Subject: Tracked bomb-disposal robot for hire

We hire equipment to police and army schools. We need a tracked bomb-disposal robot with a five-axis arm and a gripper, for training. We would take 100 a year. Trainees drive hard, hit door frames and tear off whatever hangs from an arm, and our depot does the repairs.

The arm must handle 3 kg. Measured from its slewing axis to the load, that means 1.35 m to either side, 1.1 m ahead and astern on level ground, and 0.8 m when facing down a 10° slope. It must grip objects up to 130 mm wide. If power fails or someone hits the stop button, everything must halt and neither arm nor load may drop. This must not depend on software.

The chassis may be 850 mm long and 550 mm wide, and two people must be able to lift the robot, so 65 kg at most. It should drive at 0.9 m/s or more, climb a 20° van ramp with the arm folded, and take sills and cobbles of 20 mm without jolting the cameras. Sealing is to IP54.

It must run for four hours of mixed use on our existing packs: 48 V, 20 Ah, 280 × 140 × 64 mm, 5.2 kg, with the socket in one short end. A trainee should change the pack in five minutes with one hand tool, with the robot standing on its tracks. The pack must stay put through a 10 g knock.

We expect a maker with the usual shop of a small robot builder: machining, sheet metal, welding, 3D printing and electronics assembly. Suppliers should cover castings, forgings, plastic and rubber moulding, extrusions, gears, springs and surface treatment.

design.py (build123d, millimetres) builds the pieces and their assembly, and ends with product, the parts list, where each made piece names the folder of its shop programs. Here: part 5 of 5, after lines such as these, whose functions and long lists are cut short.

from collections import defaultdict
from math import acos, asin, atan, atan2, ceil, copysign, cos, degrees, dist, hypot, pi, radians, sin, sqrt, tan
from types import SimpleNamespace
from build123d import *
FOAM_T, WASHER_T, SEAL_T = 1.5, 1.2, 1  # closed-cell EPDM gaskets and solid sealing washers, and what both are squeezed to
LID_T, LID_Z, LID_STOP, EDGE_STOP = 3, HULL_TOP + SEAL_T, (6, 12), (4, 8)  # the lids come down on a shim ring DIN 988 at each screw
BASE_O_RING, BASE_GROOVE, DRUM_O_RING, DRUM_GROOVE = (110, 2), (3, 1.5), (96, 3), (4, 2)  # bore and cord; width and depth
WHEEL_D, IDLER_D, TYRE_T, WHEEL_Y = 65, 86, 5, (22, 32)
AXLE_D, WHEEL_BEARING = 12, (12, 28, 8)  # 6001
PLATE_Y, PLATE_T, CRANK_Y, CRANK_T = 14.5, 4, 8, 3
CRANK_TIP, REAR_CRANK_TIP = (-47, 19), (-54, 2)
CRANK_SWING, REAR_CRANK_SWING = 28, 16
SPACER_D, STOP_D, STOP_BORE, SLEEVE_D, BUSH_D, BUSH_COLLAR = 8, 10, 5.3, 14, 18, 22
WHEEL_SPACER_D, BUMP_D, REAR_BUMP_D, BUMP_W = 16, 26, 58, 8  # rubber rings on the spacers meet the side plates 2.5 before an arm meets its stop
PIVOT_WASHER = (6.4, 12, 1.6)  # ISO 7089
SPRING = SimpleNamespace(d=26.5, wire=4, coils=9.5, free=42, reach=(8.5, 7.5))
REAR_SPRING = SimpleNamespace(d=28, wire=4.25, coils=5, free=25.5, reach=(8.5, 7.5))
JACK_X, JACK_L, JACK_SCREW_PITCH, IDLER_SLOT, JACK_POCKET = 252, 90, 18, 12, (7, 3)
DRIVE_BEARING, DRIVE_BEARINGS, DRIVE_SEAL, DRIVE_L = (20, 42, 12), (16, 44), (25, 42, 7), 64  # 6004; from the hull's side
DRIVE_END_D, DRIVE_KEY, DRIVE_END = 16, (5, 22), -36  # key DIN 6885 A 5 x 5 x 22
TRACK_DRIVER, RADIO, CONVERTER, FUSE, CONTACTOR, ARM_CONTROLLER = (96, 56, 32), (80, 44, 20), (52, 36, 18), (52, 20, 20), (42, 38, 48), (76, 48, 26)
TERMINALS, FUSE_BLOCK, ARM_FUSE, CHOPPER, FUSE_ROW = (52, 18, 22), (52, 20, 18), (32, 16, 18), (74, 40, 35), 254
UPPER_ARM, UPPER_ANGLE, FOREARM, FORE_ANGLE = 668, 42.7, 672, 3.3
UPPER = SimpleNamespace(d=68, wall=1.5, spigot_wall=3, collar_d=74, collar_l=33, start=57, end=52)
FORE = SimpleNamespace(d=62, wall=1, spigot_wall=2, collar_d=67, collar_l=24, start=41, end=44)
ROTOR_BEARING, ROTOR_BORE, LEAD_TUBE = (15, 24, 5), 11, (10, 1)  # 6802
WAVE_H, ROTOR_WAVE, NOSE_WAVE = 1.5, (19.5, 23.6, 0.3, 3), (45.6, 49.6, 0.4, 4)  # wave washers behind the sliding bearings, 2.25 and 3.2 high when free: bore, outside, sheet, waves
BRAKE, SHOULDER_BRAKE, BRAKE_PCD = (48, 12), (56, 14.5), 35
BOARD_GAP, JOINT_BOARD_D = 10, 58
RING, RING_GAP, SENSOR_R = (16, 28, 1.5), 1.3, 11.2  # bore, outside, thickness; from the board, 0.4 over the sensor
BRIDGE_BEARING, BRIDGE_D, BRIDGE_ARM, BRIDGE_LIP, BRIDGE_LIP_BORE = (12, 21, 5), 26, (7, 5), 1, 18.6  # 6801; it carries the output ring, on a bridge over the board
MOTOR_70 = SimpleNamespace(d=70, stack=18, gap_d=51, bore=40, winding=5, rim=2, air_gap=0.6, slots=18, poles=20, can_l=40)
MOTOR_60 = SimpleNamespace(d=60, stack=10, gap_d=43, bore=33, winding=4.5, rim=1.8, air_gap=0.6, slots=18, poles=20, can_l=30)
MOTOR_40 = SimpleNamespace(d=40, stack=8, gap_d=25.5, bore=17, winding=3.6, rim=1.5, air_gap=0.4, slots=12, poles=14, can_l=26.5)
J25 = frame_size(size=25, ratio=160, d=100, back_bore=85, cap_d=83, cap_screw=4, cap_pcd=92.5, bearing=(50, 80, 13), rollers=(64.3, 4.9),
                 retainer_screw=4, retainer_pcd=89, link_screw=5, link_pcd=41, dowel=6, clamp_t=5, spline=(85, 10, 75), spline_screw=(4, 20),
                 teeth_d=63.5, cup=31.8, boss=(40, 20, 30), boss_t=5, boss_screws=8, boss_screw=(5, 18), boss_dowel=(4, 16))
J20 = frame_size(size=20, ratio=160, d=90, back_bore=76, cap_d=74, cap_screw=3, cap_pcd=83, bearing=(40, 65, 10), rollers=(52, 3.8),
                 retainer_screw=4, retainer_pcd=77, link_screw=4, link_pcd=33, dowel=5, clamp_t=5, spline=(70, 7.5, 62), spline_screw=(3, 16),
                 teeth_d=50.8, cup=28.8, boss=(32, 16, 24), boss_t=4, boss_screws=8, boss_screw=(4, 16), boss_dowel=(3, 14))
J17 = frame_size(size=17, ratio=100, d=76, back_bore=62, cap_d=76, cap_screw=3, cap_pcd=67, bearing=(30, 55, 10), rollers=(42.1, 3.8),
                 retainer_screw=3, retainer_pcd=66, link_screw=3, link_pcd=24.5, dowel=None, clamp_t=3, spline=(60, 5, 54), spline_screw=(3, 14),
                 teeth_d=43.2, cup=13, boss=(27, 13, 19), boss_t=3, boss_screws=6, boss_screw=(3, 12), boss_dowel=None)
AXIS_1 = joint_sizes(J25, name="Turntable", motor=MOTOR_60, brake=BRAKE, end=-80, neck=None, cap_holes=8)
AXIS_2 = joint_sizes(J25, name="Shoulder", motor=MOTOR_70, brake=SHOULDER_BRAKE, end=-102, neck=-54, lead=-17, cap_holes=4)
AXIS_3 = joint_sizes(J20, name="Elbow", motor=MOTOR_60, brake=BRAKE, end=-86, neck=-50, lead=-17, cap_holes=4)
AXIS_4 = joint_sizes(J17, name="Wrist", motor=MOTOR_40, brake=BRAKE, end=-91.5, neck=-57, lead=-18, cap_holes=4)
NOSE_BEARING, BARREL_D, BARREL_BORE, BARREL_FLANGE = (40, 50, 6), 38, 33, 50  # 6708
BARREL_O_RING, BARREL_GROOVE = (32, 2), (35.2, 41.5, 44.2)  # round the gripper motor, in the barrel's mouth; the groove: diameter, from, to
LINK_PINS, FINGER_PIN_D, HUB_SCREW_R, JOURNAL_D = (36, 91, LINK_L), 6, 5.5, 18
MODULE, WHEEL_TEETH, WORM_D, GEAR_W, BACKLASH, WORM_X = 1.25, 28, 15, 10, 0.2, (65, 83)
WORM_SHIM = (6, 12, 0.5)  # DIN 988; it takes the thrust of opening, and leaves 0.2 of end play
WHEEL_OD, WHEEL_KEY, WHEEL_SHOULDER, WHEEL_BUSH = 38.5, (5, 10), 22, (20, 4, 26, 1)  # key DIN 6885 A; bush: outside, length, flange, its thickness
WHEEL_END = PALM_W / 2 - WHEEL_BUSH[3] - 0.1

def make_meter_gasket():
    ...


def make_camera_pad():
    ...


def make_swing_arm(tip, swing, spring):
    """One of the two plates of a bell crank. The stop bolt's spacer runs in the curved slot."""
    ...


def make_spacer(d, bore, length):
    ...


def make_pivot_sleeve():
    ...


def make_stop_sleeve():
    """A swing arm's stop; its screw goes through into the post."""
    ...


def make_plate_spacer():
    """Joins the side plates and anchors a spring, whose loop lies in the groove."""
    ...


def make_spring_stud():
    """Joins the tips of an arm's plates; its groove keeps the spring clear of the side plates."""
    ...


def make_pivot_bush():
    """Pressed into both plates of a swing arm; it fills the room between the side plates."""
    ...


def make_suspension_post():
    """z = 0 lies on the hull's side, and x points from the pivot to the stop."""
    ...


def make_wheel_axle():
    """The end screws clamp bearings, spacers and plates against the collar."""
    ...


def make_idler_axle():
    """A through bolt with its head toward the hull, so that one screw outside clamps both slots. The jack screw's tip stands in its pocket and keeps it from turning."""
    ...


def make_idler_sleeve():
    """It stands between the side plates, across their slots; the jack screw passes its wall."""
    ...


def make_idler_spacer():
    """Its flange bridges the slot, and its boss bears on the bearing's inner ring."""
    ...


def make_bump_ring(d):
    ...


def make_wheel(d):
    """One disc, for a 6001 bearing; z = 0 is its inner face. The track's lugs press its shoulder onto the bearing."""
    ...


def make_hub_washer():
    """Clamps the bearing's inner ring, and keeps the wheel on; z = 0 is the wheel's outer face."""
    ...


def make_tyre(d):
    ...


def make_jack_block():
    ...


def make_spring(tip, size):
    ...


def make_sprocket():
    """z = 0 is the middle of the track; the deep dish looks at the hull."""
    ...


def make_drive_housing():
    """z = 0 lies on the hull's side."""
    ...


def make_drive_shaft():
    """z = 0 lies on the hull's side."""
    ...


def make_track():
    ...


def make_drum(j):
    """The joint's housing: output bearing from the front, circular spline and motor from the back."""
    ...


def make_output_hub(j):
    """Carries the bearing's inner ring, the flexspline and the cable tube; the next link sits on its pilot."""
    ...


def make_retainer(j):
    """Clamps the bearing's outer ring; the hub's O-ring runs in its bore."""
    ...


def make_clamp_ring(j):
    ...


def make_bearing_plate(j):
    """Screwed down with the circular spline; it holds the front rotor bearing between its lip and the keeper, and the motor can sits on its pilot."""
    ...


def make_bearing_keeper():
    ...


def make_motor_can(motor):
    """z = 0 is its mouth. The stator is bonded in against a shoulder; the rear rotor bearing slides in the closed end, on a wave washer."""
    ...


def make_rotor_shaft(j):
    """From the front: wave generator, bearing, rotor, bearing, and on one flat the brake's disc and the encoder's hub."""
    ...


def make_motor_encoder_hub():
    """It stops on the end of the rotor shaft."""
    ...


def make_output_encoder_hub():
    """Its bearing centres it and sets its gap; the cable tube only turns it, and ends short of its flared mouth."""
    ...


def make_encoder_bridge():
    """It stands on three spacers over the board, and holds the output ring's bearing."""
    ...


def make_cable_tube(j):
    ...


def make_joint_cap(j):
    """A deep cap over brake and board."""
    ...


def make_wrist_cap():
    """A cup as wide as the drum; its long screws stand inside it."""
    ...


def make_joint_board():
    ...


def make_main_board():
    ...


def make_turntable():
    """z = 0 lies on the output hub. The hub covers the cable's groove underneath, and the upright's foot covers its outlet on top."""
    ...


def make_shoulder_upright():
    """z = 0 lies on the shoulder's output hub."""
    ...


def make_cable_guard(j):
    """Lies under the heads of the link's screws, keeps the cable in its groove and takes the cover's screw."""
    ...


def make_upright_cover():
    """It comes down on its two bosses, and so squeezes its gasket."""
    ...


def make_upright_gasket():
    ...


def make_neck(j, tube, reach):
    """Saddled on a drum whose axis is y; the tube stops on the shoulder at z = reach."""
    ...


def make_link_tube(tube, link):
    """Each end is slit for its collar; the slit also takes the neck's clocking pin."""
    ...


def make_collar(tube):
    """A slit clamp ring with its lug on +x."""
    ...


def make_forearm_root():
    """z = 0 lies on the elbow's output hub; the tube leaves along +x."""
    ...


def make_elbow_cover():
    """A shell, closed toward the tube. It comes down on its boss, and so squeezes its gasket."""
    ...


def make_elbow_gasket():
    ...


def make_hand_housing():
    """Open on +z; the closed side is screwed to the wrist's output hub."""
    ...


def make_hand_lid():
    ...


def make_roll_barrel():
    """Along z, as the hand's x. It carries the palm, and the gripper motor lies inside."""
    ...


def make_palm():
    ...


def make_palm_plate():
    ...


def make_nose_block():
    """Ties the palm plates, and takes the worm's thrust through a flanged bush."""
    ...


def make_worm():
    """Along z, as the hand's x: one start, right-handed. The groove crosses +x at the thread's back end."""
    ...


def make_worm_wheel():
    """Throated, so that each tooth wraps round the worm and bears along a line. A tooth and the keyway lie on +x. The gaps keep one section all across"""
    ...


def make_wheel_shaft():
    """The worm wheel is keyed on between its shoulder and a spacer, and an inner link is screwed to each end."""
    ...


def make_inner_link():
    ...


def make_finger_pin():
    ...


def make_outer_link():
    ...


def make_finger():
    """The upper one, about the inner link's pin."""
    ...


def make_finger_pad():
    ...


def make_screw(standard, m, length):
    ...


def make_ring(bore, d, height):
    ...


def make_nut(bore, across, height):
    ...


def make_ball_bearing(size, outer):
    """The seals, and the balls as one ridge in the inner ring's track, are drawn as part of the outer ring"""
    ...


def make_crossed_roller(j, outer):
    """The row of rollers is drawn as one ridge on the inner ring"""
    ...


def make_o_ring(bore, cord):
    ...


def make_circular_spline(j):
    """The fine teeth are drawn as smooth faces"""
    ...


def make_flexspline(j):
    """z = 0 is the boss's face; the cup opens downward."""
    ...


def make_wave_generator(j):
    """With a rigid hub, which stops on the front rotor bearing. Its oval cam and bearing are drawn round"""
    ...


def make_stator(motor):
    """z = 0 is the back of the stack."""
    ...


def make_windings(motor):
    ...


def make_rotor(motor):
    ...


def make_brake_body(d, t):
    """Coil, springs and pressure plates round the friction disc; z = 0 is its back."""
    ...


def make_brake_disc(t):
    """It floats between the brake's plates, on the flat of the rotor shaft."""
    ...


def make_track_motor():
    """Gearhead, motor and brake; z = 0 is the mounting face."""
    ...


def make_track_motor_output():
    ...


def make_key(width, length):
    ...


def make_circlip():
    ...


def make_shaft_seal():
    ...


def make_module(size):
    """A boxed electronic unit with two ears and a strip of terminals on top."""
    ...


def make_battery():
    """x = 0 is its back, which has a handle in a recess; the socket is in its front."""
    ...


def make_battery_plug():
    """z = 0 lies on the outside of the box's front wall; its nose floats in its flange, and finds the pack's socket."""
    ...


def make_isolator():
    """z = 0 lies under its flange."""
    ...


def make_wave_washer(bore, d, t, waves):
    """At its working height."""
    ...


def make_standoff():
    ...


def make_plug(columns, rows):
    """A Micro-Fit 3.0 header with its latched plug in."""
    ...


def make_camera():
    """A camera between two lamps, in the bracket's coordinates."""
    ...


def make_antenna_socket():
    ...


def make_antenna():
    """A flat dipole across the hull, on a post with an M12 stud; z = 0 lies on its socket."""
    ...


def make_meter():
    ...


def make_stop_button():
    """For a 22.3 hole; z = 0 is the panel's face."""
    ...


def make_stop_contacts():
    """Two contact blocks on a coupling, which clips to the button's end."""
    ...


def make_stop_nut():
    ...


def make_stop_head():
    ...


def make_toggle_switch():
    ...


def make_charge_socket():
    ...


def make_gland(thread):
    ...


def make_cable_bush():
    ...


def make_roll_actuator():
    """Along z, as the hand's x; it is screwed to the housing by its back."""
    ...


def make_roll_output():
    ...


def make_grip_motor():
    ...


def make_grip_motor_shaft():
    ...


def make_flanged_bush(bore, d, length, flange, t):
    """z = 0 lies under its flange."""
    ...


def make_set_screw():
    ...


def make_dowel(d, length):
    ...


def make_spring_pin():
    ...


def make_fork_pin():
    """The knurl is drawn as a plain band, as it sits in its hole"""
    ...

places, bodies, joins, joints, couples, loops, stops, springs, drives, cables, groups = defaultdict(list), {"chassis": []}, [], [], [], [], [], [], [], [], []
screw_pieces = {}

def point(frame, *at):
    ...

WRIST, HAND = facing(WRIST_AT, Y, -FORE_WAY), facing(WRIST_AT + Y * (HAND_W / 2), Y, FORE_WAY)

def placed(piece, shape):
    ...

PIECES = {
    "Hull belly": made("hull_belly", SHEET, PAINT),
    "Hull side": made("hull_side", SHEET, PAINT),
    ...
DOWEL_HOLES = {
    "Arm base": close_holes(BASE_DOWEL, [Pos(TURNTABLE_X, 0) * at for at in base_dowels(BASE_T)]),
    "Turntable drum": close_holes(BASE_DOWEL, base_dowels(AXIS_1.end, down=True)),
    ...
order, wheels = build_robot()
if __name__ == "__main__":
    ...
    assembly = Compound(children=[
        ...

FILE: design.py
        *placed("Swing arm plate", make_swing_arm(CRANK_TIP, CRANK_SWING, SPRING)),  # Swing arm plate
        *placed("Swing arm spring", make_spring(CRANK_TIP, SPRING)),  # Swing arm spring
        *placed("Rear arm plate", make_swing_arm(REAR_CRANK_TIP, REAR_CRANK_SWING, REAR_SPRING)),  # Rear arm plate
        *placed("Rear arm spring", make_spring(REAR_CRANK_TIP, REAR_SPRING)),  # Rear arm spring
        *placed("Pivot bush", make_pivot_bush()),  # Pivot bush
        *placed("Pivot sleeve", make_pivot_sleeve()),  # Pivot sleeve
        *placed("Plate spacer", make_plate_spacer()),  # Plate spacer
        *placed("Stop sleeve", make_stop_sleeve()),  # Stop sleeve
        *placed("Arm spacer", make_spacer(SPACER_D, 5, 2 * CRANK_Y)),  # Arm spacer
        *placed("Spring stud", make_spring_stud()),  # Spring stud
        *placed("Wheel spacer", make_spacer(WHEEL_SPACER_D, AXLE_D + 0.1, WHEEL_Y[0] - CRANK_Y - CRANK_T)),  # Wheel spacer
        *placed("Swing arm bump ring", make_bump_ring(BUMP_D)),  # Swing arm bump ring
        *placed("Rear arm bump ring", make_bump_ring(REAR_BUMP_D)),  # Rear arm bump ring
        *placed("Idler spacer", make_idler_spacer()),  # Idler spacer
        *placed("Idler sleeve", make_idler_sleeve()),  # Idler sleeve
        *placed("Suspension post", make_suspension_post()),  # Suspension post
        *placed("Hub washer", make_hub_washer()),  # Hub washer
        *placed("Wheel axle", make_wheel_axle()),  # Wheel axle
        *placed("Idler axle", make_idler_axle()),  # Idler axle
        *placed("Road wheel", make_wheel(WHEEL_D)),  # Road wheel
        *placed("Road wheel tyre", make_tyre(WHEEL_D)),  # Road wheel tyre
        *placed("Idler wheel", make_wheel(IDLER_D)),  # Idler wheel
        *placed("Idler wheel tyre", make_tyre(IDLER_D)),  # Idler wheel tyre
        *placed("Jack block", make_jack_block()),  # Jack block
        *placed("Sprocket", make_sprocket()),  # Sprocket
        *placed("Drive housing", make_drive_housing()),  # Drive housing
        *placed("Drive shaft", make_drive_shaft()),  # Drive shaft
        *placed("Turntable drum", make_drum(AXIS_1)),  # Turntable drum
        *placed("Turntable bearing plate", make_bearing_plate(AXIS_1)),  # Turntable bearing plate
        *placed("Turntable rotor shaft", make_rotor_shaft(AXIS_1)),  # Turntable rotor shaft
        *placed("Turntable cable tube", make_cable_tube(AXIS_1)),  # Turntable cable tube
        *placed("Shoulder drum", make_drum(AXIS_2)),  # Shoulder drum
        *placed("Shoulder bearing plate", make_bearing_plate(AXIS_2)),  # Shoulder bearing plate
        *placed("Shoulder rotor shaft", make_rotor_shaft(AXIS_2)),  # Shoulder rotor shaft
        *placed("Shoulder cable tube", make_cable_tube(AXIS_2)),  # Shoulder cable tube
        *placed("Elbow drum", make_drum(AXIS_3)),  # Elbow drum
        *placed("Elbow bearing plate", make_bearing_plate(AXIS_3)),  # Elbow bearing plate
        *placed("Elbow rotor shaft", make_rotor_shaft(AXIS_3)),  # Elbow rotor shaft
        *placed("Elbow cable tube", make_cable_tube(AXIS_3)),  # Elbow cable tube
        *placed("Wrist drum", make_drum(AXIS_4)),  # Wrist drum
        *placed("Wrist bearing plate", make_bearing_plate(AXIS_4)),  # Wrist bearing plate
        *placed("Wrist rotor shaft", make_rotor_shaft(AXIS_4)),  # Wrist rotor shaft
        *placed("Wrist cable tube", make_cable_tube(AXIS_4)),  # Wrist cable tube
        *placed("Output hub 25", make_output_hub(J25)),  # Output hub 25
        *placed("Retainer 25", make_retainer(J25)),  # Retainer 25
        *placed("Clamp ring 25", make_clamp_ring(J25)),  # Clamp ring 25
        *placed("Output hub 20", make_output_hub(J20)),  # Output hub 20
        *placed("Retainer 20", make_retainer(J20)),  # Retainer 20
        *placed("Clamp ring 20", make_clamp_ring(J20)),  # Clamp ring 20
        *placed("Output hub 17", make_output_hub(J17)),  # Output hub 17
        *placed("Retainer 17", make_retainer(J17)),  # Retainer 17
        *placed("Clamp ring 17", make_clamp_ring(J17)),  # Clamp ring 17
        *placed("Motor can 70", make_motor_can(MOTOR_70)),  # Motor can 70
        *placed("Motor can 60", make_motor_can(MOTOR_60)),  # Motor can 60
        *placed("Motor can 40", make_motor_can(MOTOR_40)),  # Motor can 40
        *placed("Shoulder cap", make_joint_cap(AXIS_2)),  # Shoulder cap
        *placed("Elbow cap", make_joint_cap(AXIS_3)),  # Elbow cap
        *placed("Bright retainer 25", make_retainer(J25)),  # Bright retainer 25
        *placed("Cable guard 25", make_cable_guard(J25)),  # Cable guard 25
        *placed("Cable guard 20", make_cable_guard(J20)),  # Cable guard 20
        *placed("Joint board", make_joint_board()),  # Joint board
        *placed("Main board", make_main_board()),  # Main board
        *placed("Wrist cap", make_wrist_cap()),  # Wrist cap
        *placed("Turntable disc", make_turntable()),  # Turntable disc
        *placed("Shoulder upright", make_shoulder_upright()),  # Shoulder upright
        *placed("Shoulder neck", make_neck(AXIS_2, UPPER, UPPER.start)),  # Shoulder neck
        *placed("Elbow neck", make_neck(AXIS_3, UPPER, UPPER.end)),  # Elbow neck
        *placed("Wrist neck", make_neck(AXIS_4, FORE, FORE.end)),  # Wrist neck
        *placed("Upper arm tube", make_link_tube(UPPER, UPPER_ARM)),  # Upper arm tube
        *placed("Forearm tube", make_link_tube(FORE, FOREARM)),  # Forearm tube
        *placed("Upper arm collar", make_collar(UPPER)),  # Upper arm collar
        *placed("Forearm collar", make_collar(FORE)),  # Forearm collar
        *placed("Forearm root", make_forearm_root()),  # Forearm root
        *placed("Hand housing", make_hand_housing()),  # Hand housing
        *placed("Hand lid", make_hand_lid()),  # Hand lid
        *placed("Roll barrel", make_roll_barrel()),  # Roll barrel
        *placed("Palm", make_palm()),  # Palm
        *placed("Palm plate", make_palm_plate()),  # Palm plate
        *placed("Nose block", make_nose_block()),  # Nose block
        *placed("Inner link", make_inner_link()),  # Inner link
        *placed("Outer link", make_outer_link()),  # Outer link
        *placed("Finger", make_finger()),  # Finger
        *placed("Upright cover", make_upright_cover()),  # Upright cover
        *placed("Elbow cover", make_elbow_cover()),  # Elbow cover
        *placed("Worm", make_worm()),  # Worm
        *placed("Worm wheel", make_worm_wheel()),  # Worm wheel
        *placed("Worm wheel shaft", make_wheel_shaft()),  # Worm wheel shaft
        *placed("Worm wheel spacer", make_spacer(WHEEL_SHOULDER, JOURNAL_D + 0.1, WHEEL_END - GEAR_W / 2)),  # Worm wheel spacer
        *placed("Worm wheel key", make_key(*WHEEL_KEY)),  # Worm wheel key
        *placed("Worm wheel bush", make_flanged_bush(JOURNAL_D, *WHEEL_BUSH)),  # Worm wheel bush
        *placed("Motor encoder hub", make_motor_encoder_hub()),  # Motor encoder hub
        *placed("Output encoder hub", make_output_encoder_hub()),  # Output encoder hub
        *placed("Encoder bridge", make_encoder_bridge()),  # Encoder bridge
        *placed("Bearing keeper", make_bearing_keeper()),  # Bearing keeper
        *placed("Bus plug", make_plug(3, 2)),  # Bus plug
        *placed("Motor plug", make_plug(3, 1)),  # Motor plug
        *placed("Upright gasket", make_upright_gasket()),  # Upright gasket
        *placed("Elbow gasket", make_elbow_gasket()),  # Elbow gasket
        *placed("Finger pin", make_finger_pin()),  # Finger pin
        *placed("Finger pad", make_finger_pad()),  # Finger pad
        *placed("Track", make_track()),  # Track
        *placed("Track motor", make_track_motor()),  # Track motor
        *placed("Track motor output", make_track_motor_output()),  # Track motor output
        *placed("Wheel bearing inner ring", make_ball_bearing(WHEEL_BEARING, False)),  # Wheel bearing inner ring
        *placed("Wheel bearing outer ring", make_ball_bearing(WHEEL_BEARING, True)),  # Wheel bearing outer ring
        *placed("Drive bearing inner ring", make_ball_bearing(DRIVE_BEARING, False)),  # Drive bearing inner ring
        *placed("Drive bearing outer ring", make_ball_bearing(DRIVE_BEARING, True)),  # Drive bearing outer ring
        *placed("Rotor bearing inner ring", make_ball_bearing(ROTOR_BEARING, False)),  # Rotor bearing inner ring
        *placed("Rotor bearing outer ring", make_ball_bearing(ROTOR_BEARING, True)),  # Rotor bearing outer ring
        *placed("Encoder bearing inner ring", make_ball_bearing(BRIDGE_BEARING, False)),  # Encoder bearing inner ring
        *placed("Encoder bearing outer ring", make_ball_bearing(BRIDGE_BEARING, True)),  # Encoder bearing outer ring
        *placed("Rotor wave washer", make_wave_washer(*ROTOR_WAVE)),  # Rotor wave washer
        *placed("Nose wave washer", make_wave_washer(*NOSE_WAVE)),  # Nose wave washer
        *placed("Nose bearing inner ring", make_ball_bearing(NOSE_BEARING, False)),  # Nose bearing inner ring
        *placed("Nose bearing outer ring", make_ball_bearing(NOSE_BEARING, True)),  # Nose bearing outer ring
        *placed("Shaft seal", make_shaft_seal()),  # Shaft seal
        *placed("Circlip", make_circlip()),  # Circlip
        *placed("Drive key", make_key(*DRIVE_KEY)),  # Drive key
        *placed("Jack screw", make_screw("ISO4762", 6, JACK_L)),  # Jack screw
        *placed("Cable bush", make_cable_bush()),  # Cable bush
        *placed("Camera pad", make_camera_pad()),  # Camera pad
        *placed("Meter gasket", make_meter_gasket()),  # Meter gasket
        *placed("Sealing washer M12", make_ring(12, 16, WASHER_T)),  # Sealing washer M12
        *placed("Sealing washer M16", make_ring(16, 24, WASHER_T)),  # Sealing washer M16
        *placed("Sealing washer M22", make_ring(22, 29, WASHER_T)),  # Sealing washer M22

        *placed("Jack lock nut", make_nut(6, 10, 5.2)),  # Jack lock nut
        *placed("Washer M6", make_ring(*PIVOT_WASHER)),  # Washer M6
        *placed("Circular spline 25", make_circular_spline(J25)),  # Circular spline 25
        *placed("Flexspline 25", make_flexspline(J25)),  # Flexspline 25
        *placed("Wave generator 25", make_wave_generator(J25)),  # Wave generator 25
        *placed("Output bearing 25 inner ring", make_crossed_roller(J25, False)),  # Output bearing 25 inner ring
        *placed("Output bearing 25 outer ring", make_crossed_roller(J25, True)),  # Output bearing 25 outer ring
        *placed("Hub O-ring 25", make_o_ring(J25.bearing[0] + 6, 1.5)),  # Hub O-ring 25
        *placed("Circular spline 20", make_circular_spline(J20)),  # Circular spline 20
        *placed("Flexspline 20", make_flexspline(J20)),  # Flexspline 20
        *placed("Wave generator 20", make_wave_generator(J20)),  # Wave generator 20
        *placed("Output bearing 20 inner ring", make_crossed_roller(J20, False)),  # Output bearing 20 inner ring
        *placed("Output bearing 20 outer ring", make_crossed_roller(J20, True)),  # Output bearing 20 outer ring
        *placed("Hub O-ring 20", make_o_ring(J20.bearing[0] + 6, 1.5)),  # Hub O-ring 20
        *placed("Circular spline 17", make_circular_spline(J17)),  # Circular spline 17
        *placed("Flexspline 17", make_flexspline(J17)),  # Flexspline 17
        *placed("Wave generator 17", make_wave_generator(J17)),  # Wave generator 17
        *placed("Output bearing 17 inner ring", make_crossed_roller(J17, False)),  # Output bearing 17 inner ring
        *placed("Output bearing 17 outer ring", make_crossed_roller(J17, True)),  # Output bearing 17 outer ring
        *placed("Hub O-ring 17", make_o_ring(J17.bearing[0] + 6, 1.5)),  # Hub O-ring 17
        *placed("Stator 70", make_stator(MOTOR_70)),  # Stator 70
        *placed("Windings 70", make_windings(MOTOR_70)),  # Windings 70
        *placed("Rotor 70", make_rotor(MOTOR_70)),  # Rotor 70
        *placed("Stator 60", make_stator(MOTOR_60)),  # Stator 60
        *placed("Windings 60", make_windings(MOTOR_60)),  # Windings 60
        *placed("Rotor 60", make_rotor(MOTOR_60)),  # Rotor 60
        *placed("Stator 40", make_stator(MOTOR_40)),  # Stator 40
        *placed("Windings 40", make_windings(MOTOR_40)),  # Windings 40
        *placed("Rotor 40", make_rotor(MOTOR_40)),  # Rotor 40
        *placed("Brake", make_brake_body(*BRAKE)),  # Brake
        *placed("Brake disc", make_brake_disc(BRAKE[1])),  # Brake disc
        *placed("Shoulder brake", make_brake_body(*SHOULDER_BRAKE)),  # Shoulder brake
        *placed("Shoulder brake disc", make_brake_disc(SHOULDER_BRAKE[1])),  # Shoulder brake disc
        *placed("Base O-ring", make_o_ring(*BASE_O_RING)),  # Base O-ring
        *placed("Drum O-ring", make_o_ring(*DRUM_O_RING)),  # Drum O-ring
        *placed("Barrel O-ring", make_o_ring(*BARREL_O_RING)),  # Barrel O-ring
        *placed("Dowel 6x12", make_dowel(6, 12)),  # Dowel 6x12
        *placed("Dowel 5x10", make_dowel(5, 10)),  # Dowel 5x10
        *placed("Dowel 4x16", make_dowel(4, 16)),  # Dowel 4x16
        *placed("Dowel 4x8", make_dowel(4, 8)),  # Dowel 4x8
        *placed("Dowel 3x14", make_dowel(3, 14)),  # Dowel 3x14
        *placed("Dowel 3x6", make_dowel(3, 6)),  # Dowel 3x6
        *placed("Lid shim", make_ring(*LID_STOP, SEAL_T)),  # Lid shim
        *placed("Edge shim", make_ring(*EDGE_STOP, SEAL_T)),  # Edge shim
        *placed("Worm shim", make_ring(*WORM_SHIM)),  # Worm shim
        *placed("Motor encoder ring", make_ring(*RING)),  # Motor encoder ring
        *placed("Output encoder ring", make_ring(*RING)),  # Output encoder ring
        *placed("Board spacer", make_ring(3.2, 6, BOARD_GAP)),  # Board spacer
        *placed("Clocking pin", make_spring_pin()),  # Clocking pin
        *placed("Fork pin", make_fork_pin()),  # Fork pin
        *placed("Set screw", make_set_screw()),  # Set screw
        *placed("Thrust bush", make_flanged_bush(6, 8, 8, 12, 1)),  # Thrust bush
        *placed("Roll actuator", make_roll_actuator()),  # Roll actuator
        *placed("Roll actuator output", make_roll_output()),  # Roll actuator output
        *placed("Gripper motor", make_grip_motor()),  # Gripper motor
        *placed("Gripper motor shaft", make_grip_motor_shaft()),  # Gripper motor shaft
        *placed("Battery", make_battery()),  # Battery
        *placed("Battery plug", make_battery_plug()),  # Battery plug
        *placed("Isolator", make_isolator()),  # Isolator
        *placed("Brake chopper", make_module(CHOPPER)),  # Brake chopper
        *placed("Track driver", make_module(TRACK_DRIVER)),  # Track driver
        *placed("Radio", make_module(RADIO)),  # Radio
        *placed("Converter", make_module(CONVERTER)),  # Converter
        *placed("Fuse", make_module(FUSE)),  # Fuse
        *placed("Fuse block", make_module(FUSE_BLOCK)),  # Fuse block
        *placed("Arm fuse", make_module(ARM_FUSE)),  # Arm fuse
        *placed("Terminal block", make_module(TERMINALS)),  # Terminal block
        *placed("Contactor", make_module(CONTACTOR)),  # Contactor
        *placed("Arm controller", make_module(ARM_CONTROLLER)),  # Arm controller
        *placed("Standoff", make_standoff()),  # Standoff
        *placed("Camera", make_camera()),  # Camera
        *placed("Antenna", make_antenna()),  # Antenna
        *placed("Antenna socket", make_antenna_socket()),  # Antenna socket
        *placed("Battery meter", make_meter()),  # Battery meter
        *placed("Stop button", make_stop_button()),  # Stop button
        *placed("Stop button contacts", make_stop_contacts()),  # Stop button contacts
        *placed("Stop button head", make_stop_head()),  # Stop button head
        *placed("Toggle switch", make_toggle_switch()),  # Toggle switch
        *placed("Charge socket", make_charge_socket()),  # Charge socket
        *placed("Cable gland", make_gland(8)),  # Cable gland
        *placed("Long cable gland", make_gland(16)),  # Long cable gland
        *placed("Panel nut M12", make_nut(12, 15, 4)),  # Panel nut M12
        *placed("Panel nut M16", make_nut(16, 19, 4)),  # Panel nut M16
        *placed("Stop button nut", make_stop_nut()),  # Stop button nut
        *placed("Button screw M3x6", make_screw("ISO7380", 3, 6)),  # Button screw M3x6
        *placed("Button screw M3x8", make_screw("ISO7380", 3, 8)),  # Button screw M3x8
        *placed("Button screw M3x8 black", make_screw("ISO7380", 3, 8)),  # Button screw M3x8 black
        *placed("Button screw M4x10", make_screw("ISO7380", 4, 10)),  # Button screw M4x10
        *placed("Button screw M4x10 black", make_screw("ISO7380", 4, 10)),  # Button screw M4x10 black
        *placed("Button screw M4x12", make_screw("ISO7380", 4, 12)),  # Button screw M4x12
        *placed("Button screw M4x8", make_screw("ISO7380", 4, 8)),  # Button screw M4x8
        *placed("Button screw M4x8 black", make_screw("ISO7380", 4, 8)),  # Button screw M4x8 black
        *placed("Button screw M5x10", make_screw("ISO7380", 5, 10)),  # Button screw M5x10
        *placed("Button screw M5x12", make_screw("ISO7380", 5, 12)),  # Button screw M5x12
        *placed("Button screw M5x12 black", make_screw("ISO7380", 5, 12)),  # Button screw M5x12 black
        *placed("Button screw M5x16", make_screw("ISO7380", 5, 16)),  # Button screw M5x16
        *placed("Button screw M5x30", make_screw("ISO7380", 5, 30)),  # Button screw M5x30
        *placed("Button screw M5x30 black", make_screw("ISO7380", 5, 30)),  # Button screw M5x30 black
        *placed("Button screw M5x50", make_screw("ISO7380", 5, 50)),  # Button screw M5x50
        *placed("Button screw M5x6 black", make_screw("ISO7380", 5, 6)),  # Button screw M5x6 black
        *placed("Button screw M6x16", make_screw("ISO7380", 6, 16)),  # Button screw M6x16
        *placed("Button screw M6x16 black", make_screw("ISO7380", 6, 16)),  # Button screw M6x16 black
        *placed("Button screw M6x35 black", make_screw("ISO7380", 6, 35)),  # Button screw M6x35 black
        *placed("Button screw M6x50", make_screw("ISO7380", 6, 50)),  # Button screw M6x50
        *placed("Button screw M8x16", make_screw("ISO7380", 8, 16)),  # Button screw M8x16
        *placed("Cap screw M3x10", make_screw("ISO4762", 3, 10)),  # Cap screw M3x10
        *placed("Cap screw M3x12 black", make_screw("ISO4762", 3, 12)),  # Cap screw M3x12 black
        *placed("Cap screw M3x14 black", make_screw("ISO4762", 3, 14)),  # Cap screw M3x14 black
        *placed("Cap screw M3x16 black", make_screw("ISO4762", 3, 16)),  # Cap screw M3x16 black
        *placed("Cap screw M3x25", make_screw("ISO4762", 3, 25)),  # Cap screw M3x25
        *placed("Cap screw M3x30", make_screw("ISO4762", 3, 30)),  # Cap screw M3x30
        *placed("Cap screw M3x40", make_screw("ISO4762", 3, 40)),  # Cap screw M3x40
        *placed("Cap screw M3x45", make_screw("ISO4762", 3, 45)),  # Cap screw M3x45
        *placed("Cap screw M3x6", make_screw("ISO4762", 3, 6)),  # Cap screw M3x6
        *placed("Cap screw M3x8", make_screw("ISO4762", 3, 8)),  # Cap screw M3x8
        *placed("Cap screw M3x8 black", make_screw("ISO4762", 3, 8)),  # Cap screw M3x8 black
        *placed("Cap screw M4x10 black", make_screw("ISO4762", 4, 10)),  # Cap screw M4x10 black
        *placed("Cap screw M4x16", make_screw("ISO4762", 4, 16)),  # Cap screw M4x16
        *placed("Cap screw M4x16 black", make_screw("ISO4762", 4, 16)),  # Cap screw M4x16 black
        *placed("Cap screw M4x18 black", make_screw("ISO4762", 4, 18)),  # Cap screw M4x18 black
        *placed("Cap screw M4x20 black", make_screw("ISO4762", 4, 20)),  # Cap screw M4x20 black
        *placed("Cap screw M4x55", make_screw("ISO4762", 4, 55)),  # Cap screw M4x55
        *placed("Cap screw M5x12 black", make_screw("ISO4762", 5, 12)),  # Cap screw M5x12 black
        *placed("Cap screw M5x16 black", make_screw("ISO4762", 5, 16)),  # Cap screw M5x16 black
        *placed("Cap screw M5x18 black", make_screw("ISO4762", 5, 18)),  # Cap screw M5x18 black
        *placed("Cap screw M5x20 black", make_screw("ISO4762", 5, 20)),  # Cap screw M5x20 black
        *placed("Cap screw M6x20 black", make_screw("ISO4762", 6, 20)),  # Cap screw M6x20 black
        *placed("Cap screw M6x25", make_screw("ISO4762", 6, 25)),  # Cap screw M6x25
        *placed("Cap screw M6x30", make_screw("ISO4762", 6, 30)),  # Cap screw M6x30
        *placed("Countersunk screw M3x10 black", make_screw("ISO10642", 3, 10)),  # Countersunk screw M3x10 black
        *placed("Countersunk screw M3x35 black", make_screw("ISO10642", 3, 35)),  # Countersunk screw M3x35 black
        *placed("Countersunk screw M3x8 black", make_screw("ISO10642", 3, 8)),  # Countersunk screw M3x8 black
        *placed("Countersunk screw M4x10 black", make_screw("ISO10642", 4, 10)),  # Countersunk screw M4x10 black
        *placed("Countersunk screw M5x16 black", make_screw("ISO10642", 5, 16)),  # Countersunk screw M5x16 black
        *placed("Countersunk screw M6x20 black", make_screw("ISO10642", 6, 20)),  # Countersunk screw M6x20 black
    ])
    product = {
        "name": "Tracked EOD robot with a five-axis arm",
        "yearly": 100,
        "pieces": {**PIECES, **screw_pieces},
        "bodies": bodies, "joins": joins, "joints": joints, "couples": couples, "loops": loops, "stops": stops, "springs": springs, "drives": drives,
        # The road wheels run on the tracks, and the tracks on the floor
        "rolls": {"along": [-1, 0, 0], "wheels": wheels, "driven_by": wheels[0][0]},
        # The need is 3 kg at 1.35 m from the turntable to the sides, 1.1 m ahead and astern, and 0.8 m down a slope of 10 degrees.
        # At 1.1 m about 15 N m remain before the robot tips, against the 14 of the shoulder's ramp; the springs' sag isn't counted.
        # The controller holds the tipping limit in every pose, from the joint angles and the tilt sensor alone: it weighs nothing, and always reckons with 3 kg.
        # The operator can't override it.
        "tools": [{"on": "Palm-1", "at": point(HAND, 190, 0, 0), "payload_kg": 3}],
        # The boss dowels' holes are reamed through flexspline, clamp ring and hub while these are screwed together; the three then stay a set
        "tolerances": {**{piece: {"features": holes} for piece, holes in DOWEL_HOLES.items()},
                       "together": [[f"Output hub {size}", f"Clamp ring {size}"] for size in (25, 20)]},
        "cables": cables,
        "order": order,
        "show": [{"move": {"left track": 360, "right track": 360}, "seconds": 1.2},
                 {"move": {"turntable": 20, "shoulder": 78, "elbow": -4, "wrist": -12, "wrist roll": 90}, "seconds": 1.8},
                 {"move": {"grip": 850}, "seconds": 0.8},
                 {"move": {"shoulder": 45, "elbow": 60, "wrist": -35}, "seconds": 1.2},
                 {"move": {"turntable": -90, "wrist roll": 0}, "seconds": 1.2}],
        # The arm's caps, necks, tube ends and hand lid are bedded in flange sealant, and screws through the hull in thread sealant, which are not listed
        "spec": {"grams": 51000, "volts": 48, "ip": 54, "run_hours": 4},
    }
